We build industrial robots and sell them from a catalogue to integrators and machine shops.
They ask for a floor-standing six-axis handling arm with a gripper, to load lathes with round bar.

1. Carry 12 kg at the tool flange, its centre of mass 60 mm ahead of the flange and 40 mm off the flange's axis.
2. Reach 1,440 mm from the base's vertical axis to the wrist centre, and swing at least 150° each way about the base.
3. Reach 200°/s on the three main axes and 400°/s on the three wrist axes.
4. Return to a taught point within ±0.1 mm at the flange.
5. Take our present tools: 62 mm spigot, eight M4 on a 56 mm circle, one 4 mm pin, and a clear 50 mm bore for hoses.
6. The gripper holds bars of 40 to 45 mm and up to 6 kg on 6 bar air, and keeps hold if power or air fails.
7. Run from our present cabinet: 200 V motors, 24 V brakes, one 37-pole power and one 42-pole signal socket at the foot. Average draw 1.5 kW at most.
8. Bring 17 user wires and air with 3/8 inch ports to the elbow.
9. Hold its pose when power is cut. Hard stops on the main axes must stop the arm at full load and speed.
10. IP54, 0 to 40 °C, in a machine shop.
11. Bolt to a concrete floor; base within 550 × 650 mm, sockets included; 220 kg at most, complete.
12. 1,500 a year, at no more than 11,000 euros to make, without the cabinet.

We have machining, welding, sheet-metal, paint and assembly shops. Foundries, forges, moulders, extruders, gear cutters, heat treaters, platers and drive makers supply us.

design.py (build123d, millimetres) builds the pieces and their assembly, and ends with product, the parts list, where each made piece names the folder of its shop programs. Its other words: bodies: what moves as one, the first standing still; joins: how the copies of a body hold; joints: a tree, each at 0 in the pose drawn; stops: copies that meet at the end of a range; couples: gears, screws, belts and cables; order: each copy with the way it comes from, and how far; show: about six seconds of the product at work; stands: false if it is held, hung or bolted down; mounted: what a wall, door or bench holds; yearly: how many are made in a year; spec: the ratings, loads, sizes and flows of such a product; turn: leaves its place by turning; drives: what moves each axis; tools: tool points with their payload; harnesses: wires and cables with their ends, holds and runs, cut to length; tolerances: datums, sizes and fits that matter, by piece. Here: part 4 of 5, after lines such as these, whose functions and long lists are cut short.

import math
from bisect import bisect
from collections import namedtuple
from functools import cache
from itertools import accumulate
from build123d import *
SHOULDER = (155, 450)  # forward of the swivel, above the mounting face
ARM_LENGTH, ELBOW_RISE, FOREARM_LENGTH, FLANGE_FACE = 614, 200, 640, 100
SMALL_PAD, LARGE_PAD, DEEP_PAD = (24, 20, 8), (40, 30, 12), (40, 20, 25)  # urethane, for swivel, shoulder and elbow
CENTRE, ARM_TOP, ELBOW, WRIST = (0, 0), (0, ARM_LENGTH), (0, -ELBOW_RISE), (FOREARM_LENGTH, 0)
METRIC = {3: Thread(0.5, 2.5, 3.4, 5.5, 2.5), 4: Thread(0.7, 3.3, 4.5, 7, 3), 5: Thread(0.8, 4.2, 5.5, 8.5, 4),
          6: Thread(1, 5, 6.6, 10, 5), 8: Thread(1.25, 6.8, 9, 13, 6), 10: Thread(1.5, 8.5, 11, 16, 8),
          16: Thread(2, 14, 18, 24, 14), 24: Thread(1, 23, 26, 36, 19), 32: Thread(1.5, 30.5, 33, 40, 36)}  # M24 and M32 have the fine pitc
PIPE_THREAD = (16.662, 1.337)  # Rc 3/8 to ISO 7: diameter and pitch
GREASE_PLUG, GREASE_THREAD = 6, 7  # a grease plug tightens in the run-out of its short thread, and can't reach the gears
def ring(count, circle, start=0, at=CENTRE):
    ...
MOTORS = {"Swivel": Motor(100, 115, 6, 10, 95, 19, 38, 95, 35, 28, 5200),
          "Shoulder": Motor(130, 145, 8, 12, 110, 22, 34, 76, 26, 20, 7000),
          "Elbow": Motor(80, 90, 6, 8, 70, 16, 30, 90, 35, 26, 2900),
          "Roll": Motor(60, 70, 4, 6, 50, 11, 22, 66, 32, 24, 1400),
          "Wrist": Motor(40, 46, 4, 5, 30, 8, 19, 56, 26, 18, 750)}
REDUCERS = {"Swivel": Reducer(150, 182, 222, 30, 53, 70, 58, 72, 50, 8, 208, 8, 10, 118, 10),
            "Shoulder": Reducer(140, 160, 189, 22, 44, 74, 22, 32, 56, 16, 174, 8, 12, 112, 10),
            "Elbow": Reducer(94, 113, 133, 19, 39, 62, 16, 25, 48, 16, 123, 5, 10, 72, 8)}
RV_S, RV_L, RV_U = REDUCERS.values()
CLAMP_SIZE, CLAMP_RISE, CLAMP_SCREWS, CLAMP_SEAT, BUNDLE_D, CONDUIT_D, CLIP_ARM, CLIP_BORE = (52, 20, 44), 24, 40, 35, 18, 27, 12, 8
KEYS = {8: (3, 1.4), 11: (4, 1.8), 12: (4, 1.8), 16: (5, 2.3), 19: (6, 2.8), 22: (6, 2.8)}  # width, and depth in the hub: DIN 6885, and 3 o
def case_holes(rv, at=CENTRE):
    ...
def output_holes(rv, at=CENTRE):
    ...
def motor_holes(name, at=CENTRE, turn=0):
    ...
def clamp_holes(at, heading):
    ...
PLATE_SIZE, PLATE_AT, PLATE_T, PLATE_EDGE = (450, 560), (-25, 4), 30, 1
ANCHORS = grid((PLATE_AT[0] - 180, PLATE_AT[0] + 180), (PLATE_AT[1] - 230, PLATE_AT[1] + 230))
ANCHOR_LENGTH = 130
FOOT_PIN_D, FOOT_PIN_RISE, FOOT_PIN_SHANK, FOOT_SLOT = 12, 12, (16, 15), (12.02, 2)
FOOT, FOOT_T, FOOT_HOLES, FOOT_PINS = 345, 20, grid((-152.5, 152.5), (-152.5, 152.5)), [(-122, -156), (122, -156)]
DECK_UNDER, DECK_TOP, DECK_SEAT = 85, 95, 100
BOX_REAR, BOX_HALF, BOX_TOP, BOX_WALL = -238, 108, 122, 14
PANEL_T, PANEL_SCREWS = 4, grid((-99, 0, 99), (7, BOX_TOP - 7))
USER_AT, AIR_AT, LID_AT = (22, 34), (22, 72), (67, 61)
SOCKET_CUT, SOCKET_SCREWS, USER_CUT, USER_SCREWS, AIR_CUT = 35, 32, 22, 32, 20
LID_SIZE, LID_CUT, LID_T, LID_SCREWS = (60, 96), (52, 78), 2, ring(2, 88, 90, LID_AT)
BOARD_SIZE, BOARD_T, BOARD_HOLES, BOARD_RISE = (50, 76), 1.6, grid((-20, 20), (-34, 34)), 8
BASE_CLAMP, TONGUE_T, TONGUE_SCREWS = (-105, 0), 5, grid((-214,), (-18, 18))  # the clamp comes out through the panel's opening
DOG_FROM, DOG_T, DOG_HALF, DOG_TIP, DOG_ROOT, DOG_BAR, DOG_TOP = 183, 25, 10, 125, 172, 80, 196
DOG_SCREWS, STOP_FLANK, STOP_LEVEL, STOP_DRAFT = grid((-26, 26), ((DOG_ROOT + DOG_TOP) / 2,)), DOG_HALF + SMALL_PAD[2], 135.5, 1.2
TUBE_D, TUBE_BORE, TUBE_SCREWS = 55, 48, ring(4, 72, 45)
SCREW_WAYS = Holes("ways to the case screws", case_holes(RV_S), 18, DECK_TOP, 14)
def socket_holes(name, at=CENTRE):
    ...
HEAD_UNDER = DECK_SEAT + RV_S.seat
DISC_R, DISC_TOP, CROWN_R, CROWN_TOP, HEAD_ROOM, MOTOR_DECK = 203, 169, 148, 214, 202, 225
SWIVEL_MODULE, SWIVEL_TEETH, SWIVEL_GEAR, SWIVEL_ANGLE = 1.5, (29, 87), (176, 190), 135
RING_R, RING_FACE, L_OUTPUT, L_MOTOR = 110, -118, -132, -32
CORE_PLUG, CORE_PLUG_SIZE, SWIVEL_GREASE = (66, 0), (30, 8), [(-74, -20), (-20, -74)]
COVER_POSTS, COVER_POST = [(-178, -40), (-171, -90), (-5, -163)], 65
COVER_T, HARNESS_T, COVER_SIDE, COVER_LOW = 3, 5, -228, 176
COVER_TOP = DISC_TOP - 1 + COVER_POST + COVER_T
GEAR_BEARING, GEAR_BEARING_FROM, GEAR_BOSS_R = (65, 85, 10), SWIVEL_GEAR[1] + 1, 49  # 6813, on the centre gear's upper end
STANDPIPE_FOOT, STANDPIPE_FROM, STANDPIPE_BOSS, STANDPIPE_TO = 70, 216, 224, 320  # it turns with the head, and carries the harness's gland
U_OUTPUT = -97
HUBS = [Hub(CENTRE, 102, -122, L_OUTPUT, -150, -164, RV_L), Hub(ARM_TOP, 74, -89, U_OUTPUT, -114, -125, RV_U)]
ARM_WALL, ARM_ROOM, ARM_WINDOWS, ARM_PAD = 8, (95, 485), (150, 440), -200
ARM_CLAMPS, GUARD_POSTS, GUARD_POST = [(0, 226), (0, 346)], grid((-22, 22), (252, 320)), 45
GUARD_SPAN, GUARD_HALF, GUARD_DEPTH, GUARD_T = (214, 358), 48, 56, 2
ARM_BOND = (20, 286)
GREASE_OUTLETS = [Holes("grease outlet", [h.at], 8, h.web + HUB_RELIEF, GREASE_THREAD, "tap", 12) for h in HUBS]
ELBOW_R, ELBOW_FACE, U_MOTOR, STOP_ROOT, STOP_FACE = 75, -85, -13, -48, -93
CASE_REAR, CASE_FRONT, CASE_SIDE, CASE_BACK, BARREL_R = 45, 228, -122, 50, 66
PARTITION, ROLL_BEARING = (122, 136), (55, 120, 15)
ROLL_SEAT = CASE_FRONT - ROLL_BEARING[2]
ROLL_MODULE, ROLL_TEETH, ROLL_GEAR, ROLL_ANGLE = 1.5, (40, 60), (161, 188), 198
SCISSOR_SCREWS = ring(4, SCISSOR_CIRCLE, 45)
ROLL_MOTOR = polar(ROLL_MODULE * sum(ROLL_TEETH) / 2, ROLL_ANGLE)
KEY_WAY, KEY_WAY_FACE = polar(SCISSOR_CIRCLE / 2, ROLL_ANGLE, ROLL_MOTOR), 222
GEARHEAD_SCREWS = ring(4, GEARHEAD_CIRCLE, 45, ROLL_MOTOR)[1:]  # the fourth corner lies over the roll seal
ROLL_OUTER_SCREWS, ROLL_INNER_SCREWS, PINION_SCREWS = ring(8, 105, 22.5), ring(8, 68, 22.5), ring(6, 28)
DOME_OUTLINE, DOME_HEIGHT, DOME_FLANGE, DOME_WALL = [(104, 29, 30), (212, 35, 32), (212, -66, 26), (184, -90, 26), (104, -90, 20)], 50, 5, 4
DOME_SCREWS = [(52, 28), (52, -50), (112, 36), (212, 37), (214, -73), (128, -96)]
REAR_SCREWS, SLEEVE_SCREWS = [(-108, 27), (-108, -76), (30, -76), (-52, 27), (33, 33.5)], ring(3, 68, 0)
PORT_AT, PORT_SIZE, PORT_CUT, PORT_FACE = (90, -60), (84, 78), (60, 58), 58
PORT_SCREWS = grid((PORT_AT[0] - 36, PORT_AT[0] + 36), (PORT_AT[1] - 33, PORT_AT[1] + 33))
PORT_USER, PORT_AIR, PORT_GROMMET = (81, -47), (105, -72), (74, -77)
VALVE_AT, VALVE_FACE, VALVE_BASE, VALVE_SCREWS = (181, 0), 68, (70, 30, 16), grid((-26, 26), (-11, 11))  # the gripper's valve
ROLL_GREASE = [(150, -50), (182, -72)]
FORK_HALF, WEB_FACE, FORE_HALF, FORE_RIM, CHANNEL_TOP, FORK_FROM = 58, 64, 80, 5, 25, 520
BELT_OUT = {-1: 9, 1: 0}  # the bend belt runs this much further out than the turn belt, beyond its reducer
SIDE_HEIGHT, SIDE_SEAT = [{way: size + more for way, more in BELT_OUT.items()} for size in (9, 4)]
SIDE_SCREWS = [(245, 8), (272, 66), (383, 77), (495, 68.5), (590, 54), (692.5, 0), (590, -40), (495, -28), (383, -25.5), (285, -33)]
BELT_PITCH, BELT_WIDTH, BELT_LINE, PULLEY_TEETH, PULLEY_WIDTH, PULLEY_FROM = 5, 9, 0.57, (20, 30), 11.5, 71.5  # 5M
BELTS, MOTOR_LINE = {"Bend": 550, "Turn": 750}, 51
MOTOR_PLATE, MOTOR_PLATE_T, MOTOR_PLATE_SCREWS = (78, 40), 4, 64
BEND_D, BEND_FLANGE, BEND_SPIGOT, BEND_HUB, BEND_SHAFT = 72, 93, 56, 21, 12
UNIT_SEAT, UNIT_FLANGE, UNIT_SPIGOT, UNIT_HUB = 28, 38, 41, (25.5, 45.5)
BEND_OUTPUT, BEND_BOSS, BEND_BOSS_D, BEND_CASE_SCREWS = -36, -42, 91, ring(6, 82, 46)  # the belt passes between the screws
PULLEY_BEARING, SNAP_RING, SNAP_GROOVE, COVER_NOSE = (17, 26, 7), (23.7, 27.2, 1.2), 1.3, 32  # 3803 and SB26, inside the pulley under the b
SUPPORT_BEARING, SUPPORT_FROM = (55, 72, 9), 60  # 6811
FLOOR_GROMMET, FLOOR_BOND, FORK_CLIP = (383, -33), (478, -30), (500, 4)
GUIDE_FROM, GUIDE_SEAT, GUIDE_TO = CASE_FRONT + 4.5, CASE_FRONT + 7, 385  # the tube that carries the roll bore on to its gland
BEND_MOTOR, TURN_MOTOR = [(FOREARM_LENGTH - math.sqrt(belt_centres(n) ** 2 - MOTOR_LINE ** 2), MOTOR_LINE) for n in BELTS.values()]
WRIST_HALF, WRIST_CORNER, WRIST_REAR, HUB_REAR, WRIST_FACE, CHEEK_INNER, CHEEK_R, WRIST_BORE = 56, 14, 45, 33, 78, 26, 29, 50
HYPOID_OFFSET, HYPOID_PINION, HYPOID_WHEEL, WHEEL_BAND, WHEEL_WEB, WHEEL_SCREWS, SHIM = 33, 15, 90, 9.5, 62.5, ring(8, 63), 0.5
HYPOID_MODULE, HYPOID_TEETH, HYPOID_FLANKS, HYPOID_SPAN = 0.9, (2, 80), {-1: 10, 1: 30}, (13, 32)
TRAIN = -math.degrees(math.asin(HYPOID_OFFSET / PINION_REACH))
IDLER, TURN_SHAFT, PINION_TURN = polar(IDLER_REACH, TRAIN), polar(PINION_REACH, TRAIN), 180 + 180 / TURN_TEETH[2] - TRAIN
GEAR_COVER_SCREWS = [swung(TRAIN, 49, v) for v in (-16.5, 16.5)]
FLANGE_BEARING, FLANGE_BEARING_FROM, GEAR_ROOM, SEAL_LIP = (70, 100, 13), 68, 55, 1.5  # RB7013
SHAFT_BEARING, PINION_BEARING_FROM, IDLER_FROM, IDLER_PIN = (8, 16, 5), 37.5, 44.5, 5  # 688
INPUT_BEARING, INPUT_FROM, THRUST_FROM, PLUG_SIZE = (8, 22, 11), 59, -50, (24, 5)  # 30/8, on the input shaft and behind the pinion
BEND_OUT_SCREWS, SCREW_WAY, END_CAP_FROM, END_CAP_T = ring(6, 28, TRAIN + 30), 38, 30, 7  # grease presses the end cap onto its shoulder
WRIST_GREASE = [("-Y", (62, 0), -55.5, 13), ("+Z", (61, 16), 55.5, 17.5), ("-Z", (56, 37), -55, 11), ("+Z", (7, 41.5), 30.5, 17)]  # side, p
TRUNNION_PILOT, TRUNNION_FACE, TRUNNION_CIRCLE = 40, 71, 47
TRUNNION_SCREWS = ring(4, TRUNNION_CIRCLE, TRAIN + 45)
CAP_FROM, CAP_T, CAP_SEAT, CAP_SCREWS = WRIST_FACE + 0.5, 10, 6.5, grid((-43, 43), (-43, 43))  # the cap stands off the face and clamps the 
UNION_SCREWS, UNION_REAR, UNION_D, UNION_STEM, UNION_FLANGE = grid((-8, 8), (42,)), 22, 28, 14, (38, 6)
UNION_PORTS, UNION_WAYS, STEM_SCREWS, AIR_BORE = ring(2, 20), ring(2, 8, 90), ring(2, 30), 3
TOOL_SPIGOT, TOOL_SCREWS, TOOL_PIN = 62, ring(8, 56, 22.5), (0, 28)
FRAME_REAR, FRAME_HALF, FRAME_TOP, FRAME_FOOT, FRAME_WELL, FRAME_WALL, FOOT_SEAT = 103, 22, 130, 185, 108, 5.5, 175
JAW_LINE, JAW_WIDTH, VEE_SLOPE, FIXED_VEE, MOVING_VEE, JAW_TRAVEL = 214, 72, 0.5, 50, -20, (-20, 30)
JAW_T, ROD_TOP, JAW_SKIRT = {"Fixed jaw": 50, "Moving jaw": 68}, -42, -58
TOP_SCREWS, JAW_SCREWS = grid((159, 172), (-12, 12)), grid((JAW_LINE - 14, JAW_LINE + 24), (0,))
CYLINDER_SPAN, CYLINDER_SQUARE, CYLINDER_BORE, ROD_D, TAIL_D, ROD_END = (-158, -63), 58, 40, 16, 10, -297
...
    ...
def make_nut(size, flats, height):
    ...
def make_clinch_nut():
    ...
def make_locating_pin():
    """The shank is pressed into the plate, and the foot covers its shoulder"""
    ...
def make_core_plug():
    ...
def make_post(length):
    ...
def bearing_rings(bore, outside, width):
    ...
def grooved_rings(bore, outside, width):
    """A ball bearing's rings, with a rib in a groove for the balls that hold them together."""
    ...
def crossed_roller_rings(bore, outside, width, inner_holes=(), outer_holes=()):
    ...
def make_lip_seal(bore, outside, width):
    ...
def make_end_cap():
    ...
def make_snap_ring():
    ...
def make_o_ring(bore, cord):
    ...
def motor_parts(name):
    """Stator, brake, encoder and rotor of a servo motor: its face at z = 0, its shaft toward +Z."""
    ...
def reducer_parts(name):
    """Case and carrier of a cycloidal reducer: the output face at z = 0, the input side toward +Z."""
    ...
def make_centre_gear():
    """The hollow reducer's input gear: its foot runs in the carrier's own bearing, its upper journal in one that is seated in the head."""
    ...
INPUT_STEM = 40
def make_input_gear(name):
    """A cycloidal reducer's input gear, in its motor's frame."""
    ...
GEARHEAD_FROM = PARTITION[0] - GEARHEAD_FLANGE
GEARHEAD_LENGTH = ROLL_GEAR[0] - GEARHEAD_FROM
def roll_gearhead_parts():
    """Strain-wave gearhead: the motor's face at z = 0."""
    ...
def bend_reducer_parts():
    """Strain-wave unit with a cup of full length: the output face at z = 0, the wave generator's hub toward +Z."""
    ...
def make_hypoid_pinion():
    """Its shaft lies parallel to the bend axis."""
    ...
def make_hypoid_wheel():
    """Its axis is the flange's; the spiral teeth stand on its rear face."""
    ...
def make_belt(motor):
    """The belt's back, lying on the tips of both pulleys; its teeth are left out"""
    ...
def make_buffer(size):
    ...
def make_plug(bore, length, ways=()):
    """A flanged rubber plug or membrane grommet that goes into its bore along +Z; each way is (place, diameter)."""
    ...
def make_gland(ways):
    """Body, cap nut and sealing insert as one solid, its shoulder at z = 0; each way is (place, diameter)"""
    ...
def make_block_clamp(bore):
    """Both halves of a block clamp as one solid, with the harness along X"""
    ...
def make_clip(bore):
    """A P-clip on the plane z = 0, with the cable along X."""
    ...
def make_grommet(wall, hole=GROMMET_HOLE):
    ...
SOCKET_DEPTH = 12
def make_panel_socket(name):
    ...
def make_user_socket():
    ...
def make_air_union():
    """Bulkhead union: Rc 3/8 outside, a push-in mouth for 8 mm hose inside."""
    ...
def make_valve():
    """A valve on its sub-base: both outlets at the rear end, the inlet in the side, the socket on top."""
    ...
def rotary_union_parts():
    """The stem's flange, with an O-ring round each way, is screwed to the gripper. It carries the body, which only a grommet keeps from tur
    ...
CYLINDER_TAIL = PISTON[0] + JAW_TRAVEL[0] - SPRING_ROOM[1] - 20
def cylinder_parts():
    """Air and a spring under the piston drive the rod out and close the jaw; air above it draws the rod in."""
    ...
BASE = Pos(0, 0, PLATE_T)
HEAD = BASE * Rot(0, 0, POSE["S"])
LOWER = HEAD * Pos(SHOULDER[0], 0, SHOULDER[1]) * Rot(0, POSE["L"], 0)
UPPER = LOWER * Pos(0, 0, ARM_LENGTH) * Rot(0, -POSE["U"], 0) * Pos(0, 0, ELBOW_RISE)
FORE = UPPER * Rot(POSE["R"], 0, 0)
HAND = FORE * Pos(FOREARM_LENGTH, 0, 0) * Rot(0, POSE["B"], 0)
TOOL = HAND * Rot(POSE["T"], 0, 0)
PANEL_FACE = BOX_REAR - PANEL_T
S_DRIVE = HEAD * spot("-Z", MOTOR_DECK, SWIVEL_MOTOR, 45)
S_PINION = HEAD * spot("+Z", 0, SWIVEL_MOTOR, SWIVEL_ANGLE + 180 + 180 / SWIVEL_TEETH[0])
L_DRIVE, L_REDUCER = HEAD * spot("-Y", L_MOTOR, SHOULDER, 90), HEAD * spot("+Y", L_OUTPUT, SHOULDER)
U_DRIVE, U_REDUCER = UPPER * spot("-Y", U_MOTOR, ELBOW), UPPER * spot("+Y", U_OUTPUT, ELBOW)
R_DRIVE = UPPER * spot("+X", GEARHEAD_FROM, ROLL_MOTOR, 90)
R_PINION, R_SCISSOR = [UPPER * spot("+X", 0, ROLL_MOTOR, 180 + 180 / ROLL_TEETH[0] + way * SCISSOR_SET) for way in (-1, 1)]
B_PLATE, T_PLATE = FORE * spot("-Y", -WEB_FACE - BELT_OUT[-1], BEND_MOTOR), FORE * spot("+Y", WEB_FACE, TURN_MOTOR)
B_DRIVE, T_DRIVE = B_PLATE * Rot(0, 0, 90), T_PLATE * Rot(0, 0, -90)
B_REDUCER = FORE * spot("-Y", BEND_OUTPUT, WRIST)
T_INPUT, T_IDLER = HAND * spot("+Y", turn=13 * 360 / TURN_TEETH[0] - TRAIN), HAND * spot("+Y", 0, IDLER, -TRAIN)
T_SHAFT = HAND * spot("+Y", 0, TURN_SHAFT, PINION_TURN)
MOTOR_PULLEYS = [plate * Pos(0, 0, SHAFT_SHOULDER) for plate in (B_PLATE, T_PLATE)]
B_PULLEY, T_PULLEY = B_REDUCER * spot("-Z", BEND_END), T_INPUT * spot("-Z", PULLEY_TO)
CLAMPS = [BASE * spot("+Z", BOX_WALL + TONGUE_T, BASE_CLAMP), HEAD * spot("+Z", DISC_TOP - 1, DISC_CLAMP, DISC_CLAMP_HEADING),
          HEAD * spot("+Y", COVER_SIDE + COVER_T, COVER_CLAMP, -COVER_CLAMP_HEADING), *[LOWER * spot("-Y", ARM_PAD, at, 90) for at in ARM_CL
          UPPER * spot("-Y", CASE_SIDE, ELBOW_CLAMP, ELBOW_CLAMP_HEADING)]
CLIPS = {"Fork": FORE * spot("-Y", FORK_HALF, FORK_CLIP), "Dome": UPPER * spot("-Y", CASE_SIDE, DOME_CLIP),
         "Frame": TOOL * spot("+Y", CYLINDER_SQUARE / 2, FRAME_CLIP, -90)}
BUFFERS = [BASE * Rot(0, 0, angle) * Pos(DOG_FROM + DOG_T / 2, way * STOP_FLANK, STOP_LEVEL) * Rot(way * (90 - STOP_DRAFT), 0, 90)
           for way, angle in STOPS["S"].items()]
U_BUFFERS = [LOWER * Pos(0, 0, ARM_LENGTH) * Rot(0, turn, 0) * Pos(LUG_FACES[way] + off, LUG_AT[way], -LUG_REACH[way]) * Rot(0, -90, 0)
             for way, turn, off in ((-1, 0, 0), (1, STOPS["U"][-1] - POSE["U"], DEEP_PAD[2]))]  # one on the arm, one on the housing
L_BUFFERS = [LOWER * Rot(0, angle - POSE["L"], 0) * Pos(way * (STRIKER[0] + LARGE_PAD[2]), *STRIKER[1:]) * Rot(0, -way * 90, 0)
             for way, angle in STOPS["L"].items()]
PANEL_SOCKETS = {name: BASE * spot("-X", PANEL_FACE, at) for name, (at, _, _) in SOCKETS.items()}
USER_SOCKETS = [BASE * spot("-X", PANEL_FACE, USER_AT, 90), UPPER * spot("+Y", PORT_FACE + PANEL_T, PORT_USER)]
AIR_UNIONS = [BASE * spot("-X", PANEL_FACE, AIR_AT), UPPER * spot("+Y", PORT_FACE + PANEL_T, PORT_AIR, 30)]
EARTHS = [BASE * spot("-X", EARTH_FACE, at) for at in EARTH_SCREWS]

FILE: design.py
BONDS = [BASE * spot("-X", PANEL_FACE, PANEL_SCREWS[0]),  # a serrated washer here earths the panel through its coat
         LOWER * spot("-Y", ARM_PAD, ARM_BOND), FORE * spot("-Z", CHANNEL_TOP, FLOOR_BOND)]
SWIVEL_GLAND, ROLL_GLAND = HEAD * Pos(0, 0, STANDPIPE_TO), FORE * spot("+X", GUIDE_TO)
ROLL_WAYS = [((-5, 0), 7.5), ((5, 0), 7.5)]  # where the forearm's harness and the tool's hoses pass the gland
BOARD = BASE * spot("+X", PANEL_FACE - LID_T + BOARD_RISE, LID_AT)
CYLINDER, VALVE = TOOL * Pos(JAW_LINE, 0, 0), UPPER * spot("+Y", VALVE_FACE, VALVE_AT)


def on(frame, side, level, places):
    return [frame * spot(side, level, at) for at in places]


def each(frames, side, level, places=(CENTRE,)):
    return [place for frame in frames for place in on(frame, side, level, places)]


CAP, BUTTON, GRUB = "ISO4762", "ISO7380", "ISO4026"
# Standard, size, length and places. Those in metal, but for those that carry earth, go in with medium thread lock.
SCREWS = {
    "Foot bolt": (CAP, 16, 45, on(BASE, "+Z", FOOT_T - 1, FOOT_HOLES)),
    "Swivel carrier screw": (CAP, 10, 35, on(BASE, "-Z", DECK_UNDER, output_holes(RV_S))),
    "Tube screw": (CAP, 4, 10, on(BASE, "-Z", DECK_UNDER - 4, TUBE_SCREWS)),
    "Tongue screw": (CAP, 5, 12, on(BASE, "+Z", BOX_WALL + TONGUE_T, TONGUE_SCREWS)),
    "Panel screw": (CAP, 4, 12, [BONDS[0] * Pos(0, 0, 0.5), *on(BASE, "-X", PANEL_FACE, PANEL_SCREWS[1:])]),
    "Socket screw": (CAP, 4, 8, [at for name, place in PANEL_SOCKETS.items() for at in on(place, "+Z", 4, socket_holes(name))]),
    "User socket screw": (CAP, 3, 6, each(USER_SOCKETS, "+Z", 3, ring(2, USER_SCREWS))),
    "Earth screw": (CAP, 5, 10, each(EARTHS, "+Z", 0.6)),
    "Bond screw": (CAP, 4, 6, [place * Pos(0, 0, 0.5) for place in BONDS[1:]]),
    "Lid screw": (CAP, 4, 6, on(BASE, "-X", PANEL_FACE - LID_T, LID_SCREWS)),
    "Board screw": (CAP, 3, 6, on(BOARD, "+Z", BOARD_T, BOARD_HOLES)),
    "Clamp screw": (CAP, 5, 45, each([CLAMPS[1], *CLAMPS[3:]], "+Z", CLAMP_SEAT, clamp_holes(CENTRE, 0))),
    "Plate clamp screw": (CAP, 5, 40, each([CLAMPS[0], CLAMPS[2]], "+Z", CLAMP_SEAT, clamp_holes(CENTRE, 0))),
    "Swivel case screw": (CAP, 8, 40, on(HEAD, "-Z", DECK_SEAT + RV_S.front, case_holes(RV_S))),
    "Stop dog screw": (CAP, 10, 35, on(HEAD, "+X", DOG_FROM + DOG_T - 10, DOG_SCREWS)),
    "Swivel motor screw": (CAP, 6, 20, on(S_DRIVE, "-Z", -MOTORS["Swivel"].flange, motor_holes("Swivel"))),
    "Pinion end screw": (CAP, 6, 16, on(S_PINION, "-Z", PINION_FROM + 9, [CENTRE])),
    "Head cover screw": (CAP, 5, 12, on(HEAD, "+Z", COVER_TOP, COVER_POSTS)),
    "Harness plate screw": (CAP, 5, 12, on(HEAD, "-Y", COVER_SIDE + COVER_T - HARNESS_T, SIDE_PLATE_SCREWS)),
    "Shoulder case screw": (CAP, 8, 40, on(L_REDUCER, "-Z", RV_L.front, case_holes(RV_L))),
    "Shoulder motor screw": (CAP, 8, 25, on(L_DRIVE, "-Z", -MOTORS["Shoulder"].flange, motor_holes("Shoulder"))),
    "Input gear screw": (CAP, 6, 50, [drive * Pos(0, 0, MOTORS[name].reach + INPUT_STEM) for name, drive in (("Shoulder", L_DRIVE), ("Elbow", U_DRIVE))]),

    "Grease plug": (GRUB, 8, GREASE_PLUG, on(HEAD, "+Y", L_MOTOR, ring(2, 146, 90, SHOULDER)) + on(UPPER, "+Y", U_MOTOR, ring(2, 96, 0, ELBOW))
                    + [LOWER * spot("-Y", outlet.top, outlet.at[0]) for outlet in GREASE_OUTLETS] + on(HEAD, "+Z", CROWN_TOP, SWIVEL_GREASE)
                    + on(UPPER, "+Y", CASE_BACK, ROLL_GREASE) + on(UPPER, "+X", KEY_WAY_FACE, [KEY_WAY])
                    + [HAND * spot(side, face, at) for side, at, face, _ in WRIST_GREASE]),
    "Shoulder carrier screw": (CAP, 10, 40, on(LOWER, "-Y", HUBS[0].web - 2, output_holes(RV_L))),
    "Elbow carrier screw": (CAP, 8, 35, on(LOWER, "-Y", HUBS[1].web - 1.6, output_holes(RV_U, ARM_TOP))),
    "Guard screw": (CAP, 5, 12, on(LOWER, "-Y", ARM_PAD - GUARD_POST - GUARD_T, GUARD_POSTS)),
    "Elbow case screw": (CAP, 5, 30, on(U_REDUCER, "-Z", RV_U.front, case_holes(RV_U))),
    "Elbow motor screw": (CAP, 6, 20, on(U_DRIVE, "-Z", -MOTORS["Elbow"].flange, motor_holes("Elbow"))),
    "Roll bearing screw": (CAP, 5, 20, on(UPPER, "+X", ROLL_SEAT + 9.5, ROLL_OUTER_SCREWS)),
    "Gearhead screw": (CAP, 5, 25, on(UPPER, "-X", GEARHEAD_FROM, GEARHEAD_SCREWS)),
    "Roll motor screw": (CAP, 4, 12, on(R_DRIVE, "-Z", -MOTORS["Roll"].flange, motor_holes("Roll"))),
    "Roll pinion screw": (CAP, 4, 35, on(R_PINION, "+Z", PINION_END, PINION_SCREWS)),
    "Scissor screw": (CAP, 5, 20, on(R_PINION, "+Z", ROLL_GEAR[1], SCISSOR_SCREWS)),
    "Rear plate screw": (CAP, 4, 12, on(UPPER, "-X", CASE_REAR - PANEL_T, REAR_SCREWS)),
    "Sleeve screw": (CAP, 4, 8, on(UPPER, "-X", CASE_REAR - 8, SLEEVE_SCREWS)),
    "Port plate screw": (CAP, 4, 12, on(UPPER, "+Y", PORT_FACE + PANEL_T, PORT_SCREWS)),
    "Elbow cover screw": (CAP, 4, 12, on(UPPER, "-Y", CASE_SIDE - DOME_FLANGE, DOME_SCREWS)),
    "Forearm screw": (CAP, 5, 55, on(FORE, "-X", ROLL_GEAR[0] + ROLL_SINK, ROLL_INNER_SCREWS)),
    "Wrist drive screw": (CAP, 4, 10, each((B_PLATE, T_PLATE), "-Z", -MOTORS["Wrist"].flange, motor_holes("Wrist")[::2])),
    "Motor plate screw": (CAP, 4, 10, each((B_PLATE, T_PLATE), "+Z", MOTOR_PLATE_T, ring(2, MOTOR_PLATE_SCREWS))),
    "Bend case screw": (CAP, 5, 25, on(B_REDUCER, "+Z", UNIT_SPIGOT, BEND_CASE_SCREWS)),
    "Clip screw": (CAP, 4, 8, [place * Pos(0, -CLIP_ARM, 2) for place in CLIPS.values()]),
    "Right cover screw": (CAP, 4, 20, on(FORE, "-Y", -FORE_HALF - SIDE_SEAT[-1], SIDE_SCREWS)),
    "Left cover screw": (CAP, 4, 12, on(FORE, "+Y", FORE_HALF + SIDE_SEAT[1], SIDE_SCREWS)),
    "Pulley set screw": (GRUB, 4, 8, each([*MOTOR_PULLEYS, T_PULLEY], "+X", KEY_FLOOR[WRIST_SHAFT] + KEYS[WRIST_SHAFT][0] + 8, [(0, PULLEY_SCREW)])),
    "Hypoid end screw": (BUTTON, 4, 8, [T_SHAFT * spot("-Z", THRUST_FROM - 1)]),
    "Wheel screw": (CAP, 3, 12, on(TOOL, "-X", WHEEL_WEB, WHEEL_SCREWS)),
    "Gear cover screw": (CAP, 3, 10, on(HAND, "+Y", WRIST_HALF - 3, GEAR_COVER_SCREWS)),
    "Bend output screw": (CAP, 5, 12, on(HAND, "+Y", BEND_OUTPUT + 6, BEND_OUT_SCREWS)),
    "Trunnion screw": (CAP, 3, 25, on(HAND, "+Y", TRUNNION_FACE - 4.5, TRUNNION_SCREWS)),
    "Bearing cap screw": (CAP, 5, 16, on(HAND, "+X", CAP_FROM + CAP_SEAT, CAP_SCREWS)),
    "Bracket screw": (CAP, 4, 10, on(HAND, "-X", HUB_REAR - PANEL_T, UNION_SCREWS)),
    "Tool screw": (CAP, 4, 16, on(TOOL, "+X", FRAME_WELL, TOOL_SCREWS)),
    "Cylinder screw": (CAP, 5, 16, on(TOOL, "-X", FOOT_SEAT, CYLINDER_SCREWS)),
    "Jaw plate screw": (CAP, 5, 16, on(TOOL, "+Z", FRAME_TOP + 4, TOP_SCREWS + JAW_SCREWS)),
    "Valve screw": (CAP, 4, 25, on(VALVE, "+Z", VALVE_BASE[2], VALVE_SCREWS)),
    "Stem screw": (CAP, 4, 12, on(TOOL, "-X", FLANGE_FACE - UNION_FLANGE[1], STEM_SCREWS)),
    "Moving jaw screw": (CAP, 5, 20, on(TOOL, "+Z", JAW_SEAT + JAW_SLEEVE[2] + 1, ROD_PLATE_SCREWS)),
    "Rod screw": (CAP, 8, 25, on(CYLINDER, "+Z", JAW_SEAT, [CENTRE]))}
SEALS = {"Tube seal": (55, 68, 8), "Shoulder input seal": (32, 47, 6), "Elbow input seal": (25, 40, 6), "Roll seal": (58, 80, 8),
         "Flange rear seal": (FLANGE_HUB, 63, 5), "Flange front seal": (FLANGE_SHOULDER, 90, 5)}


def screws(name):
    return [place * make_screw(*SCREWS[name][:3]) for place in SCREWS[name][3]]


def seal(name):
    return make_lip_seal(*SEALS[name])


if __name__ == "__main__":
    roll_rings = crossed_roller_rings(*ROLL_BEARING, [(ROLL_INNER_SCREWS, 5.5, 0, 15)], [(ROLL_OUTER_SCREWS, 5.5, 0, 15), (ROLL_OUTER_SCREWS, 9.5, 9.5, 15)])
    flange_rings = crossed_roller_rings(*FLANGE_BEARING)
    assembly = Compound(children=[
        Location() * make_mounting_plate(),  # Mounting plate-1
        *[Pos(*at, ANCHOR_LENGTH) * revolved([(0, -ANCHOR_LENGTH), (6, -ANCHOR_LENGTH), (6, 0), (0, 0)]) for at in ANCHORS],  # Anchor stud
        *[Pos(*at, PLATE_T) * plain_ring(13, 24, 2.5) for at in ANCHORS],  # Anchor washer
        *[Pos(*at, PLATE_T + 2.5) * make_nut(12, 18, 10.8) for at in ANCHORS],  # Anchor nut
        *[BASE * Pos(*at) * make_locating_pin() for at in FOOT_PINS],  # Locating pin
        BASE * make_base(),  # Base-1
        *[place * make_plug(SCREW_WAYS.d, 8) for place in on(BASE, "-Z", DECK_TOP, SCREW_WAYS.at)],  # Deck plug
        BASE * make_cable_tube(),  # Cable tube-1
        BASE * spot("+X", PANEL_FACE) * make_connector_panel(),  # Connector panel-1
        *[place * plain_ring(4.3, 8, 0.5) for place in BONDS],  # Earth lock washer
        *[place * plain_ring(5.3, 10, 0.6) for place in EARTHS],  # Earth screw washer
        BASE * Pos(0, 0, BOX_WALL) * make_clamp_tongue(),  # Clamp tongue-1
        BASE * spot("+X", PANEL_FACE - LID_T) * make_battery_lid(),  # Battery lid-1
        *[place * plain_ring(3, 4.2, BOARD_RISE) for place in on(BOARD, "+Z", -BOARD_RISE, BOARD_HOLES)],  # Board standoff
        BOARD * make_backup_board(),  # Backup board-1
        PANEL_SOCKETS["Power"] * make_panel_socket("Power"),  # Power socket-1
        PANEL_SOCKETS["Signal"] * make_panel_socket("Signal"),  # Signal socket-1
        *[place * make_user_socket() for place in USER_SOCKETS],  # User socket
        *[place * make_air_union() for place in AIR_UNIONS],  # Air union
        *[place * Pos(0, 0, -PANEL_T - 5) * make_nut(AIR_CUT, 23, 5) for place in AIR_UNIONS],  # Union nut
        *[place * make_block_clamp(BUNDLE_D) for place in CLAMPS[:2]],  # Bundle clamp
        *[place * make_block_clamp(CONDUIT_D) for place in CLAMPS[2:]],  # Conduit clamp
        *[place * make_buffer(SMALL_PAD) for place in BUFFERS],  # Buffer
        *[place * make_buffer(LARGE_PAD) for place in L_BUFFERS],  # Shoulder buffer
        *[place * make_buffer(DEEP_PAD) for place in U_BUFFERS],  # Elbow buffer
        HEAD * spot("+X", DOG_FROM) * make_stop_dog(),  # Stop dog-1
        BASE * Pos(0, 0, DECK_SEAT) * reducer_parts("Swivel")["carrier"],  # Swivel reducer carrier-1
        HEAD * Pos(0, 0, DECK_SEAT) * reducer_parts("Swivel")["case"],  # Swivel reducer case-1
        HEAD * Rot(0, 0, SWIVEL_ANGLE) * make_centre_gear(),  # Swivel centre gear-1
        HEAD * Pos(0, 0, GEAR_BEARING_FROM) * grooved_rings(*GEAR_BEARING)[0],  # Centre bearing inner ring-1
        HEAD * Pos(0, 0, GEAR_BEARING_FROM) * grooved_rings(*GEAR_BEARING)[1],  # Centre bearing outer ring-1
        HEAD * Pos(0, 0, HEAD_UNDER + 6) * make_o_ring(RV_S.pilot - 3.6, 2),  # Swivel O-ring-1
        HEAD * make_turning_head(),  # Turning head-1
        HEAD * Pos(*CORE_PLUG, HEAD_ROOM) * make_core_plug(),  # Core plug-1
        HEAD * spot("-Z", CROWN_TOP - 1) * seal("Tube seal"),  # Tube seal-1
        HEAD * make_standpipe(),  # Standpipe-1
        SWIVEL_GLAND * make_gland([(CENTRE, BUNDLE_D)]),  # Swivel gland-1
        S_DRIVE * motor_parts("Swivel")["stator"],  # Swivel motor stator-1
        S_DRIVE * motor_parts("Swivel")["brake"],  # Swivel brake-1
        S_DRIVE * motor_parts("Swivel")["encoder"],  # Swivel encoder-1
        S_PINION * spot("-Z", MOTOR_DECK) * motor_parts("Swivel")["rotor"],  # Swivel motor rotor-1
        S_PINION * make_swivel_pinion(),  # Swivel pinion-1
        S_PINION * Pos(0, 0, PINION_FROM + 9) * plain_ring(6.6, 22, 2),  # Pinion washer-1
        *[place * make_post(COVER_POST) for place in on(HEAD, "+Z", DISC_TOP - 1, COVER_POSTS)],  # Cover post
        HEAD * Pos(0, 0, COVER_TOP - COVER_T) * make_head_cover(),  # Head cover-1
        *[place * make_clinch_nut() for place in on(HEAD, "+Y", COVER_SIDE + 2 * COVER_T, SIDE_PLATE_SCREWS)],  # Clinch nut
        HEAD * spot("-Y", COVER_SIDE + COVER_T) * make_harness_plate(),  # Harness plate-1
        L_REDUCER * reducer_parts("Shoulder")["case"],  # Shoulder reducer case-1
        L_REDUCER * Pos(0, 0, RV_L.seat + 6) * make_o_ring(RV_L.pilot - 3.6, 2),  # Shoulder O-ring-1
        LOWER * spot("+Y", L_OUTPUT) * reducer_parts("Shoulder")["carrier"],  # Shoulder reducer carrier-1
        L_DRIVE * make_input_gear("Shoulder"),  # Shoulder input gear-1
        L_DRIVE * Pos(0, 0, 8) * seal("Shoulder input seal"),  # Shoulder input seal-1
        L_DRIVE * motor_parts("Shoulder")["stator"],  # Shoulder motor stator-1
        L_DRIVE * motor_parts("Shoulder")["brake"],  # Shoulder brake-1
        L_DRIVE * motor_parts("Shoulder")["encoder"],  # Shoulder encoder-1
        L_DRIVE * motor_parts("Shoulder")["rotor"],  # Shoulder motor rotor-1
        LOWER * make_lower_arm(),  # Lower arm-1
        *[place * plain_ring(10.5, 20, 2) for place in on(LOWER, "-Y", HUBS[0].web, output_holes(RV_L))],  # Shoulder carrier washer
        *[place * plain_ring(8.4, 16, 1.6) for place in on(LOWER, "-Y", HUBS[1].web, output_holes(RV_U, ARM_TOP))],  # Elbow carrier washer
        *[place * make_post(GUARD_POST) for place in on(LOWER, "-Y", ARM_PAD, GUARD_POSTS)],  # Guard post
        LOWER * spot("-Y", ARM_PAD - GUARD_POST) * make_arm_guard(),  # Arm guard-1
        LOWER * spot("+Y", U_OUTPUT, ARM_TOP) * reducer_parts("Elbow")["carrier"],  # Elbow reducer carrier-1
        U_REDUCER * reducer_parts("Elbow")["case"],  # Elbow reducer case-1
        U_REDUCER * Pos(0, 0, RV_U.seat + 6) * make_o_ring(RV_U.pilot - 3.6, 2),  # Elbow O-ring-1
        U_DRIVE * make_input_gear("Elbow"),  # Elbow input gear-1
        U_DRIVE * Pos(0, 0, 8) * seal("Elbow input seal"),  # Elbow input seal-1
        U_DRIVE * motor_parts("Elbow")["stator"],  # Elbow motor stator-1
        U_DRIVE * motor_parts("Elbow")["brake"],  # Elbow brake-1
        U_DRIVE * motor_parts("Elbow")["encoder"],  # Elbow encoder-1
        U_DRIVE * motor_parts("Elbow")["rotor"],  # Elbow motor rotor-1
        UPPER * make_elbow_housing(),  # Elbow housing-1
        UPPER * make_elbow_cover(),  # Elbow cover-1
        UPPER * spot("+X", CASE_REAR - PANEL_T) * make_rear_plate(),  # Rear plate-1
        UPPER * spot("+X") * make_guide_sleeve(),  # Guide sleeve-1
        UPPER * spot("+X", CASE_REAR - 20) * make_plug(WRIST_BORE, 10, tuple(ROLL_WAYS[1:])),  # Sleeve grommet-1
        UPPER * spot("+X", CASE_REAR, ROLL_MOTOR) * make_motor_collar(),  # Motor collar-1
        CLAMPS[-1] * spot("+X", -CLAMP_SIZE[1] / 2 - SEAL_T) * make_mouth_seal(),  # Mouth seal-1
        UPPER * spot("-Y", PORT_FACE + PANEL_T) * make_port_plate(),  # Port plate-1
        UPPER * spot("+Y", PORT_FACE, PORT_GROMMET) * make_grommet(PANEL_T),  # Port grommet-1
        R_DRIVE * roll_gearhead_parts()["case"],  # Roll reducer case-1
        R_PINION * Pos(0, 0, GEARHEAD_FROM) * roll_gearhead_parts()["output"],  # Roll flexspline-1
        R_DRIVE * roll_gearhead_parts()["generator"],  # Roll wave generator-1
        R_DRIVE * motor_parts("Roll")["stator"],  # Roll motor stator-1
        R_DRIVE * motor_parts("Roll")["brake"],  # Roll brake-1
        R_DRIVE * motor_parts("Roll")["encoder"],  # Roll encoder-1
        R_DRIVE * motor_parts("Roll")["rotor"],  # Roll motor rotor-1
        R_PINION * make_roll_pinion(),  # Roll pinion-1
        R_SCISSOR * make_scissor_gear(),  # Scissor gear-1
        UPPER * spot("+X", PARTITION[0] + 4) * seal("Roll seal"),  # Roll seal-1
        UPPER * spot("+X", ROLL_SEAT) * roll_rings[1],  # Roll bearing outer ring-1
        FORE * spot("+X", ROLL_SEAT) * roll_rings[0],  # Roll bearing inner ring-1
        FORE * spot("+X") * make_roll_shaft(),  # Roll shaft-1
        FORE * spot("+X") * make_cable_bush(),  # Cable bush-1
        FORE * spot("+X") * make_guide_tube(),  # Guide tube-1
        ROLL_GLAND * make_gland(ROLL_WAYS),  # Roll gland-1
        FORE * make_forearm(),  # Forearm-1
        FORE * make_right_side_cover(),  # Right side cover-1
        FORE * make_left_side_cover(),  # Left side cover-1
        FORE * spot("+Z", CHANNEL_TOP, FLOOR_GROMMET) * make_grommet(5),  # Forearm grommet-1
        *[place * make_clip(CLIP_BORE) for place in CLIPS.values()],  # Cable clip
        *[place * make_motor_plate() for place in (B_PLATE, T_PLATE)],  # Motor plate
        *[place * motor_parts("Wrist")["stator"] for place in (B_DRIVE, T_DRIVE)],  # Wrist motor stator
        *[place * motor_parts("Wrist")["brake"] for place in (B_DRIVE, T_DRIVE)],  # Wrist brake
        *[place * motor_parts("Wrist")["encoder"] for place in (B_DRIVE, T_DRIVE)],  # Wrist encoder
        *[place * motor_parts("Wrist")["rotor"] for place in (B_PLATE, T_PLATE)],  # Wrist motor rotor
        *[place * make_motor_pulley() for place in MOTOR_PULLEYS],  # Motor pulley
        T_PULLEY * make_wrist_pulley(),  # Wrist pulley-1
        B_PULLEY * make_bend_pulley(),  # Bend pulley-1
        B_PULLEY * Pos(0, 0, BEND_KEY) * make_key(0, BEND_SHAFT),  # Bend key-1
        B_REDUCER * make_input_cover(),  # Input cover-1
        B_REDUCER * Pos(0, 0, UNIT_HUB[1]) * grooved_rings(*PULLEY_BEARING)[0],  # Pulley bearing inner ring-1
        B_REDUCER * Pos(0, 0, UNIT_HUB[1]) * grooved_rings(*PULLEY_BEARING)[1],  # Pulley bearing outer ring-1
        B_REDUCER * spot("-Z", UNIT_HUB[1]) * make_snap_ring(),  # Snap ring-1
        FORE * spot("-Y", -(PULLEY_FROM + PULLEY_TO) / 2 - BELT_OUT[-1]) * make_belt(BEND_MOTOR),  # Bend belt-1
        FORE * spot("-Y", (PULLEY_FROM + PULLEY_TO) / 2) * make_belt(TURN_MOTOR),  # Turn belt-1
        B_REDUCER * bend_reducer_parts()["case"],  # Bend reducer case-1
        B_REDUCER * bend_reducer_parts()["generator"],  # Bend wave generator-1
        HAND * spot("-Y", BEND_OUTPUT) * bend_reducer_parts()["output"],  # Bend flexspline-1
        HAND * make_wrist_body(),  # Wrist body-1
        HAND * spot("-Y", WRIST_HALF) * make_gear_cover(),  # Gear cover-1
        HAND * spot("+Y", turn=-TRAIN) * make_trunnion(),  # Trunnion-1
        HAND * spot("+Y", END_CAP_FROM) * make_end_cap(),  # Sealing cap-1
        HAND * spot("+Y", SUPPORT_FROM) * grooved_rings(*SUPPORT_BEARING)[0],  # Support bearing inner ring-1
        HAND * spot("+Y", SUPPORT_FROM) * grooved_rings(*SUPPORT_BEARING)[1],  # Support bearing outer ring-1
        T_INPUT * Pos(0, 0, INPUT_FROM) * grooved_rings(*INPUT_BEARING)[0],  # Input bearing inner ring-1
        T_INPUT * Pos(0, 0, INPUT_FROM) * grooved_rings(*INPUT_BEARING)[1],  # Input bearing outer ring-1
        T_INPUT * make_turn_input_shaft(),  # Turn input shaft-1
        *[place * make_key() for place in (T_INPUT * Pos(0, 0, INPUT_KEY), T_SHAFT * Pos(0, 0, PINION_KEY))],  # Key
        T_IDLER * make_idler_pin(),  # Idler pin-1
        T_IDLER * make_idler_gear(),  # Idler gear-1
        T_IDLER * Pos(0, 0, IDLER_FROM) * bearing_rings(*SHAFT_BEARING)[0],  # Idler bearing inner ring-1
        T_IDLER * Pos(0, 0, IDLER_FROM) * bearing_rings(*SHAFT_BEARING)[1],  # Idler bearing outer ring-1
        T_IDLER * Pos(0, 0, IDLER_TO) * plain_ring(5.3, 10, 1),  # Idler washer-1
        T_SHAFT * make_pinion_gear(),  # Pinion gear-1
        T_SHAFT * make_hypoid_pinion(),  # Hypoid pinion-1
        T_SHAFT * Pos(0, 0, PINION_BEARING_FROM) * bearing_rings(*SHAFT_BEARING)[0],  # Pinion bearing inner ring-1
        T_SHAFT * Pos(0, 0, PINION_BEARING_FROM) * bearing_rings(*SHAFT_BEARING)[1],  # Pinion bearing outer ring-1
        T_SHAFT * Pos(0, 0, THRUST_FROM) * grooved_rings(*INPUT_BEARING)[0],  # Thrust bearing inner ring-1
        T_SHAFT * Pos(0, 0, THRUST_FROM) * grooved_rings(*INPUT_BEARING)[1],  # Thrust bearing outer ring-1
        T_SHAFT * spot("-Z", THRUST_FROM) * plain_ring(4.3, 12, 1),  # Hypoid washer-1
        T_SHAFT * spot("-Z", THRUST_FROM) * make_bearing_plug(),  # Bearing plug-1
        HAND * spot("+X", HUB_REAR + SEAL_LIP) * seal("Flange rear seal"),  # Flange rear seal-1
        HAND * spot("-X", CAP_FROM + CAP_T - SEAL_LIP) * seal("Flange front seal"),  # Flange front seal-1
        HAND * spot("+X", CAP_FROM) * make_bearing_cap(),  # Bearing cap-1
        HAND * spot("+X", FLANGE_BEARING_FROM) * flange_rings[1],  # Flange bearing outer ring-1
        TOOL * spot("+X", FLANGE_BEARING_FROM) * flange_rings[0],  # Flange bearing inner ring-1
        TOOL * spot("+X") * make_hypoid_wheel(),  # Hypoid wheel-1
        TOOL * spot("-X", FLANGE_BEARING_FROM) * plain_ring(FLANGE_BEARING[0] + 0.1, FLANGE_SHOULDER, SHIM),  # Wheel shim-1
        TOOL * spot("+X") * make_tool_flange(),  # Tool flange-1
        TOOL * spot("+X", FLANGE_FACE - 5, TOOL_PIN) * plain_ring(0, 4, 10),  # Tool dowel-1
        HAND * spot("+X", HUB_REAR - PANEL_T) * make_union_bracket(),  # Union bracket-1
        HAND * spot("+X") * rotary_union_parts()["body"],  # Rotary union body-1
        HAND * spot("+X", HUB_REAR - PANEL_T) * make_grommet(PANEL_T, UNION_HOLE),  # Union grommet-1
        TOOL * spot("+X") * rotary_union_parts()["stem"],  # Rotary union stem-1
        TOOL * make_gripper_frame(),  # Gripper frame-1
        TOOL * Pos(0, 0, FRAME_TOP) * make_jaw_plate(),  # Jaw plate-1
        TOOL * make_fixed_jaw(),  # Fixed jaw-1
        TOOL * make_moving_jaw(),  # Moving jaw-1
        TOOL * Pos(0, 0, ROD_TOP) * make_rod_plate(),  # Rod plate-1
        *[place * plain_ring(*JAW_SLEEVE) for place in on(TOOL, "+Z", JAW_SEAT, ROD_PLATE_SCREWS)],  # Jaw sleeve
        *[place * plain_ring(5.3, 10, 1) for place in on(TOOL, "+Z", JAW_SEAT + JAW_SLEEVE[2], ROD_PLATE_SCREWS)],  # Jaw washer
        VALVE * make_valve(),  # Gripper valve-1
        CYLINDER * cylinder_parts()["barrel"],  # Cylinder barrel-1
        CYLINDER * cylinder_parts()["piston"],  # Cylinder piston-1
        *[CYLINDER * Pos(0, 0, CYLINDER_TAIL - JAW_TRAVEL[1] - 8.4 * k) * make_nut(TAIL_D, 16, 8.4) for k in (1, 2)],  # Stop nut
        *screws("Foot bolt"),  # Foot bolt
        *screws("Swivel carrier screw"),  # Swivel carrier screw
        *screws("Tube screw"),  # Tube screw
        *screws("Tongue screw"),  # Tongue screw
        *screws("Panel screw"),  # Panel screw
        *screws("Socket screw"),  # Socket screw
        *screws("User socket screw"),  # User socket screw
        *screws("Earth screw"),  # Earth screw
        *screws("Lid screw"),  # Lid screw

        *screws("Board screw"),  # Board screw
        *screws("Clamp screw"),  # Clamp screw
        *screws("Plate clamp screw"),  # Plate clamp screw
        *screws("Bond screw"),  # Bond screw
        *screws("Swivel case screw"),  # Swivel case screw
        *screws("Stop dog screw"),  # Stop dog screw
        *screws("Swivel motor screw"),  # Swivel motor screw
        *screws("Pinion end screw"),  # Pinion end screw
        *screws("Head cover screw"),  # Head cover screw
        *screws("Harness plate screw"),  # Harness plate screw
        *screws("Shoulder case screw"),  # Shoulder case screw
        *screws("Shoulder motor screw"),  # Shoulder motor screw
        *screws("Input gear screw"),  # Input gear screw
        *screws("Grease plug"),  # Grease plug
        *screws("Shoulder carrier screw"),  # Shoulder carrier screw
        *screws("Elbow carrier screw"),  # Elbow carrier screw
        *screws("Guard screw"),  # Guard screw
        *screws("Elbow case screw"),  # Elbow case screw
        *screws("Elbow motor screw"),  # Elbow motor screw
        *screws("Roll bearing screw"),  # Roll bearing screw
        *screws("Gearhead screw"),  # Gearhead screw
        *screws("Roll motor screw"),  # Roll motor screw
        *screws("Roll pinion screw"),  # Roll pinion screw
        *screws("Scissor screw"),  # Scissor screw
        *screws("Rear plate screw"),  # Rear plate screw
        *screws("Sleeve screw"),  # Sleeve screw
        *screws("Port plate screw"),  # Port plate screw
        *screws("Elbow cover screw"),  # Elbow cover screw
        *screws("Forearm screw"),  # Forearm screw
        *screws("Wrist drive screw"),  # Wrist drive screw
        *screws("Motor plate screw"),  # Motor plate screw
        *screws("Bend case screw"),  # Bend case screw
        *screws("Clip screw"),  # Clip screw
        *screws("Right cover screw"),  # Right cover screw
        *screws("Left cover screw"),  # Left cover screw
        *screws("Pulley set screw"),  # Pulley set screw
        *screws("Hypoid end screw"),  # Hypoid end screw
        *screws("Wheel screw"),  # Wheel screw
        *screws("Gear cover screw"),  # Gear cover screw
        *screws("Bend output screw"),  # Bend output screw
        *screws("Trunnion screw"),  # Trunnion screw
        *screws("Bearing cap screw"),  # Bearing cap screw
        *screws("Bracket screw"),  # Bracket screw
        *screws("Tool screw"),  # Tool screw
        *screws("Cylinder screw"),  # Cylinder screw
        *screws("Jaw plate screw"),  # Jaw plate screw
        *screws("Valve screw"),  # Valve screw
        *screws("Stem screw"),  # Stem screw
        *screws("Moving jaw screw"),  # Moving jaw screw
        *screws("Rod screw"),  # Rod screw
    ])


# ================================================================ product
BLUE, WHITE, BLACK = "#1440a8 paint", "#f1ece0 paint", "black paint"
# Hardened washers keep the pressure under the arm's carrier screws to 85 MPa at peak torque, which the metal bears even as cast.
A356, AL6061, DC01, GEAR_STEEL, ACETAL = "aluminium A356", "aluminium 6061-T6", "steel DC01", "case-hardening steel 16MnCr5", "acetal (POM)"
TOUGH_STEEL = "alloy steel 42CrMo4"
MADE = {"Mounting plate": ("mild steel S235", "#2b2a28 paint"), "Base": ("cast iron", BLUE), "Cable tube": (AL6061, "aluminium"),
        "Connector panel": (DC01, BLUE), "Battery lid": (DC01, BLUE), "Backup board": ("FR4", "green plastic"),
        "Turning head": (A356, BLUE), "Swivel pinion": (GEAR_STEEL, "steel"), "Head cover": (DC01, BLUE), "Harness plate": (DC01, BLUE),
        "Lower arm": (A356, BLUE), "Arm guard": (DC01, BLUE), "Elbow housing": (A356, BLUE), "Elbow cover": (A356, BLUE),
        "Rear plate": (DC01, BLUE), "Port plate": (DC01, BLUE), "Guide sleeve": (ACETAL, "black plastic"),
        "Roll pinion": (TOUGH_STEEL, "steel"), "Roll shaft": (TOUGH_STEEL, "steel"), "Forearm": (A356, BLUE),
        "Right side cover": (A356, BLUE), "Left side cover": (A356, BLUE), "Motor plate": (DC01, "zinc steel"),
        "Motor pulley": (AL6061, "aluminium"), "Wrist pulley": (AL6061, "aluminium"), "Wrist body": (A356, BLUE),
        "Trunnion": ("steel C45", "steel"), "Turn input shaft": (GEAR_STEEL, "steel"), "Idler gear": (GEAR_STEEL, "steel"),
        "Idler pin": ("steel C45", "steel"), "Pinion gear": (GEAR_STEEL, "steel"), "Bearing cap": (AL6061, BLUE),
        "Tool flange": (TOUGH_STEEL, "nickel"), "Gripper frame": (A356, WHITE), "Jaw plate": (AL6061, WHITE),
        "Fixed jaw": (ACETAL, "black plastic"), "Moving jaw": (ACETAL, "black plastic"), "Union bracket": (DC01, BLUE),
        "Clamp tongue": (DC01, "zinc steel"), "Gear cover": ("mild steel S235", BLUE), "Bearing plug": ("steel C45", "blackened steel"),
        "Scissor gear": (TOUGH_STEEL, "steel"), "Standpipe": (AL6061, "aluminium"), "Guide tube": (AL6061, "aluminium"),
        "Bend pulley": (AL6061, "aluminium"), "Input cover": ("steel C45", "blackened steel"), "Rod plate": (AL6061, "aluminium"),
        "Cable bush": (ACETAL, "black plastic"), "Stop dog": ("structural steel S355", BLUE),
        "Motor collar": ("foam", "black rubber"), "Mouth seal": ("foam", "black rubber")}  # closed-cell EPDM


def bought(what, grams, finish="steel", material="steel", threads=()):
    return {"bought": what, "grams": round(grams, 1), "finish": finish, "material": material, "threads": list(threads)}


def threaded(places, size, start, end, male=False, pitch=None):
    return [{"male": male, "d": size, "pitch": pitch or METRIC[size].pitch, "from": [*at, start], "to": [*at, end]} for at in places]


pieces = {name: {"folder": name.lower().replace(" ", "_"), "material": material, "finish": finish} for name, (material, finish) in MADE.items()}
pieces["Bearing plug"]["threads"] = threaded([CENTRE], PLUG_SIZE[0], 0, PLUG_SIZE[1], True)
pieces["Wrist body"]["threads"] = [{"male": False, "d": PLUG_SIZE[0], "pitch": METRIC[PLUG_SIZE[0]].pitch,
                                    "from": point("-Y", TURN_SHAFT, -WRIST_HALF), "to": point("-Y", TURN_SHAFT, THRUST_FROM)}]
pieces |= {name: {"bought": f"{standard} M{size}x{length}", "finish": "blackened steel"} for name, (standard, size, length, _) in SCREWS.items()}
for name in ("Shoulder carrier screw", "Elbow carrier screw", "Harness plate screw", "Head cover screw", "Guard screw", "Elbow cover screw",
             "Right cover screw", "Left cover screw", "Stop dog screw"):
    pieces[name]["finish"] = BLUE
pieces |= {name: bought("rotary shaft lip seal {} x {} x {}".format(*size), size[1] / 4, "black rubber", "rubber NBR") for name, size in SEALS.items()}
MOTOR_RATINGS = {"Swivel": (1000, 3.18, 4), "Shoulder": (1300, 6.2, 10), "Elbow": (750, 2.39, 3), "Roll": (200, 0.64, 0.8), "Wrist": (150, 0.48, 0.6)}
for name, (watts, torque, holding) in MOTOR_RATINGS.items():
    m = MOTORS[name]
    what = f"AC servo motor {m.square} mm, 200 V {watts} W {torque} N m, 6000 rpm at most, with 24 V holding brake {holding} N m and absolute encoder"
    pieces |= {f"{name} motor stator": bought(what, 0.55 * m.grams, BLACK), f"{name} brake": bought(what, 0.18 * m.grams, BLACK),
               f"{name} encoder": bought(what, 0.04 * m.grams, "black plastic", "PBT-GF30"),
               f"{name} motor rotor": bought(what, 0.23 * m.grams, threads=threaded([CENTRE], 6, m.reach, m.reach - 16) * (m.shaft >= 16))}
for name, gear, what, grams in (("Swivel", "centre gear", "hollow cycloidal reducer RV-50C, 32.54:1, 490 N m, with main bearings", (6400, 7400, 1300)),
                                ("Shoulder", "input gear", "cycloidal reducer RV-80N, 121:1, 784 N m, with main bearings", (3100, 6200, 200)),
                                ("Elbow", "input gear", "cycloidal reducer RV-25N, 126:1, 245 N m, with main bearings", (1400, 2400, 100))):
    rv = REDUCERS[name]
    pieces |= {f"{name} reducer case": bought(what, grams[0], "blackened steel"), f"{name} {gear}": bought(what, grams[2]),
               f"{name} reducer carrier": bought(what, grams[1], "blackened steel", threads=threaded(output_holes(rv), rv.out_m, 0, 24)),
               f"{name} O-ring": bought(f"O-ring {rv.pilot - 4} x 2", rv.pilot / 80, "black rubber", "rubber NBR")}
ROLL_UNIT = "strain wave reducer size 17, 50:1, 21 N m, gearhead with crossed roller output bearing"
BEND_UNIT = "strain wave reducer size 20, 50:1, 25 N m, 56 at peak, cup type, unit with crossed roller output bearing"
HYPOID_GEAR = f"module {HYPOID_MODULE}, offset {HYPOID_OFFSET}, case hardened, lapped as a pair"  # rated 40 N m at the wheel
ROTARY_UNION = "two-way rotary air union on ball bearings, 4 mm hoses to a long flanged stem, 10 bar"
AIR_CYLINDER = f"compact air cylinder, bore {CYLINDER_BORE}, stroke {JAW_TRAVEL[1] - JAW_TRAVEL[0]}, double acting, with tail rod, 700 N out and 630 N in at 6 bar, and a closing spring of 186 to 336 N"
pieces |= {
    "Roll reducer case": bought(ROLL_UNIT, 520, "aluminium", threads=threaded(motor_holes("Roll"), 4, 0, 9)),
    "Roll flexspline": bought(ROLL_UNIT, 330, threads=threaded(PINION_SCREWS, 4, GEARHEAD_LENGTH, GEARHEAD_LENGTH - 10)),
    "Roll wave generator": bought(ROLL_UNIT, 80), "Bend reducer case": bought(BEND_UNIT, 640),
    "Bend flexspline": bought(BEND_UNIT, 220, threads=threaded(BEND_OUT_SCREWS, 5, 0, 9)), "Bend wave generator": bought(BEND_UNIT, 120),
    "Hypoid pinion": bought(f"high-ratio hypoid pinion shaft, {HYPOID_TEETH[0]} teeth, {HYPOID_GEAR}", 64,
                            threads=threaded([CENTRE], 4, THRUST_FROM + 0.3, THRUST_FROM + 9)),
    "Hypoid wheel": bought(f"high-ratio hypoid ring gear, {HYPOID_TEETH[1]} teeth, {HYPOID_GEAR}", 237),
    "Wheel shim": bought(f"shim ring 70 x 80 x {SHIM}, chosen in steps of 0.02 to set the mesh", 4.6), "Hypoid washer": bought("washer ISO 7093 M4", 0.8),
    "Key": bought(f"parallel key DIN 6885 A 3 x 3 x {KEY_LENGTH}", 0.5), "Bend key": bought(f"parallel key DIN 6885 A 4 x 4 x {KEY_LENGTH}", 0.9),
    "Snap ring": bought("circlip for bores, plain snap ring SB26", 1.2, "spring steel", "spring steel") | {"flexible": True},
    **{f"{name} belt": bought(f"toothed belt HTD {length}-5M-{BELT_WIDTH}", length / 27, "black rubber", "rubber CR") for name, length in BELTS.items()},
    **{f"{name} bearing {side} ring": bought(what, share * grams) for side, share in (("inner", 0.4), ("outer", 0.6)) for name, what, grams in (
        ("Roll", "sealed crossed roller bearing 55 x 120 x 15, both rings drilled to order", 1000), ("Centre", "ball bearing 6813, 65 x 85 x 10", 128),
        ("Flange", "crossed roller bearing RB7013, 70 x 100 x 13", 350), ("Support", "ball bearing 6811-2RS C3, 55 x 72 x 9", 83),
        ("Pulley", "double row angular contact ball bearing 3803-2RS, 17 x 26 x 7", 11),
        ("Idler", "ball bearing 688-ZZ, 8 x 16 x 5, radial clearance MC5, 13 to 20 um", 4),
        *((name, "double row angular contact ball bearing 30/8-2RS, 8 x 22 x 11", 20) for name in ("Input", "Thrust")))},
    **{f"Pinion bearing {side} ring": {"bought": "BEARING 688"} for side in ("inner", "outer")}, "Idler washer": {"bought": "ISO7089 M5"},
    "Clinch nut": {"bought": "CLINCH M5"}, "Core plug": bought("core plug DIN 443, 30 mm", 12, "zinc steel"),
    **{f"Anchor {name}": {"bought": what, "finish": "blackened steel"}
       for name, what in (("stud", f"ROD M12x{ANCHOR_LENGTH}"), ("washer", "ISO7089 M12"), ("nut", "ISO4032 M12"))},
    "Board standoff": {"bought": "STANDOFF M3x8"}, "Tool dowel": {"bought": "ISO2338 4x10"}, "Stop nut": {"bought": "ISO4032 M10"},
    "Pinion washer": bought("washer DIN 440 M6", 5), "Jaw washer": {"bought": "ISO7089 M5"},
    "Jaw sleeve": bought("steel spacer sleeve {} x {} x {}".format(*JAW_SLEEVE), 2.2, "zinc steel"),
    "Locating pin": bought(f"hardened locating pin, round head {FOOT_PIN_D} g6, shank {FOOT_PIN_SHANK[0]} p6", 34),
    **{f"{name} carrier washer": {"bought": f"ISO7089 M{REDUCERS[name].out_m}", "finish": BLUE} for name in ("Shoulder", "Elbow")},  # 300 HV
    "Earth screw washer": bought("serrated lock washer DIN 6798 A 5.3", 0.3, "zinc steel"),
    "Earth lock washer": bought("serrated lock washer DIN 6798 A 4.3", 0.2, "zinc steel"),
    **{name: bought(f"hexagon spacer M5 x {length}, male and female", 0.42 * length, "zinc steel",
                    threads=threaded([CENTRE], 5, 0, -8, True) + threaded([CENTRE], 5, length, length - 12))
       for name, length in (("Cover post", COVER_POST), ("Guard post", GUARD_POST))},
    "Power socket": bought("heavy-duty bulkhead socket 16B, crimp modules 400 V: 12 poles 40 A, 25 poles 10 A, earth", 290, "grey paint", "aluminium"),
    "Signal socket": bought("heavy-duty bulkhead socket 10B, 42 poles, gold crimp contacts", 210, "grey paint", "aluminium"),
    "User socket": bought("round flange socket, 17 poles and earth, crimp contacts, with cap", 45, "aluminium", "aluminium"),
    "Air union": bought("bulkhead union M20 x 1, Rc 3/8 to 8 mm hose", 50, "brass", "brass",
                        threaded([CENTRE], PIPE_THREAD[0], 14, 3, pitch=PIPE_THREAD[1]) + threaded([CENTRE], AIR_CUT, 0, -SOCKET_DEPTH, True, 1)),
    "Union nut": bought("bulkhead nut M20 x 1", 6, "brass", "brass", threaded([CENTRE], AIR_CUT, 0, 5, pitch=1)),
    **{f"{name} clamp": bought(f"split block cable clamp, {d} mm", 28, "black plastic", "PP") for name, d in (("Bundle", BUNDLE_D), ("Conduit", CONDUIT_D))},
    "Cable clip": bought(f"P-clip {CLIP_BORE} mm", 1, "black plastic", "PA6"),
    **{name: bought("urethane bumper pad {} x {} x {}, 95 Shore A".format(*size), math.prod(size) / 850, "#1440a8 plastic", "TPU")
       for name, size in (("Buffer", SMALL_PAD), ("Shoulder buffer", LARGE_PAD), ("Elbow buffer", DEEP_PAD))},
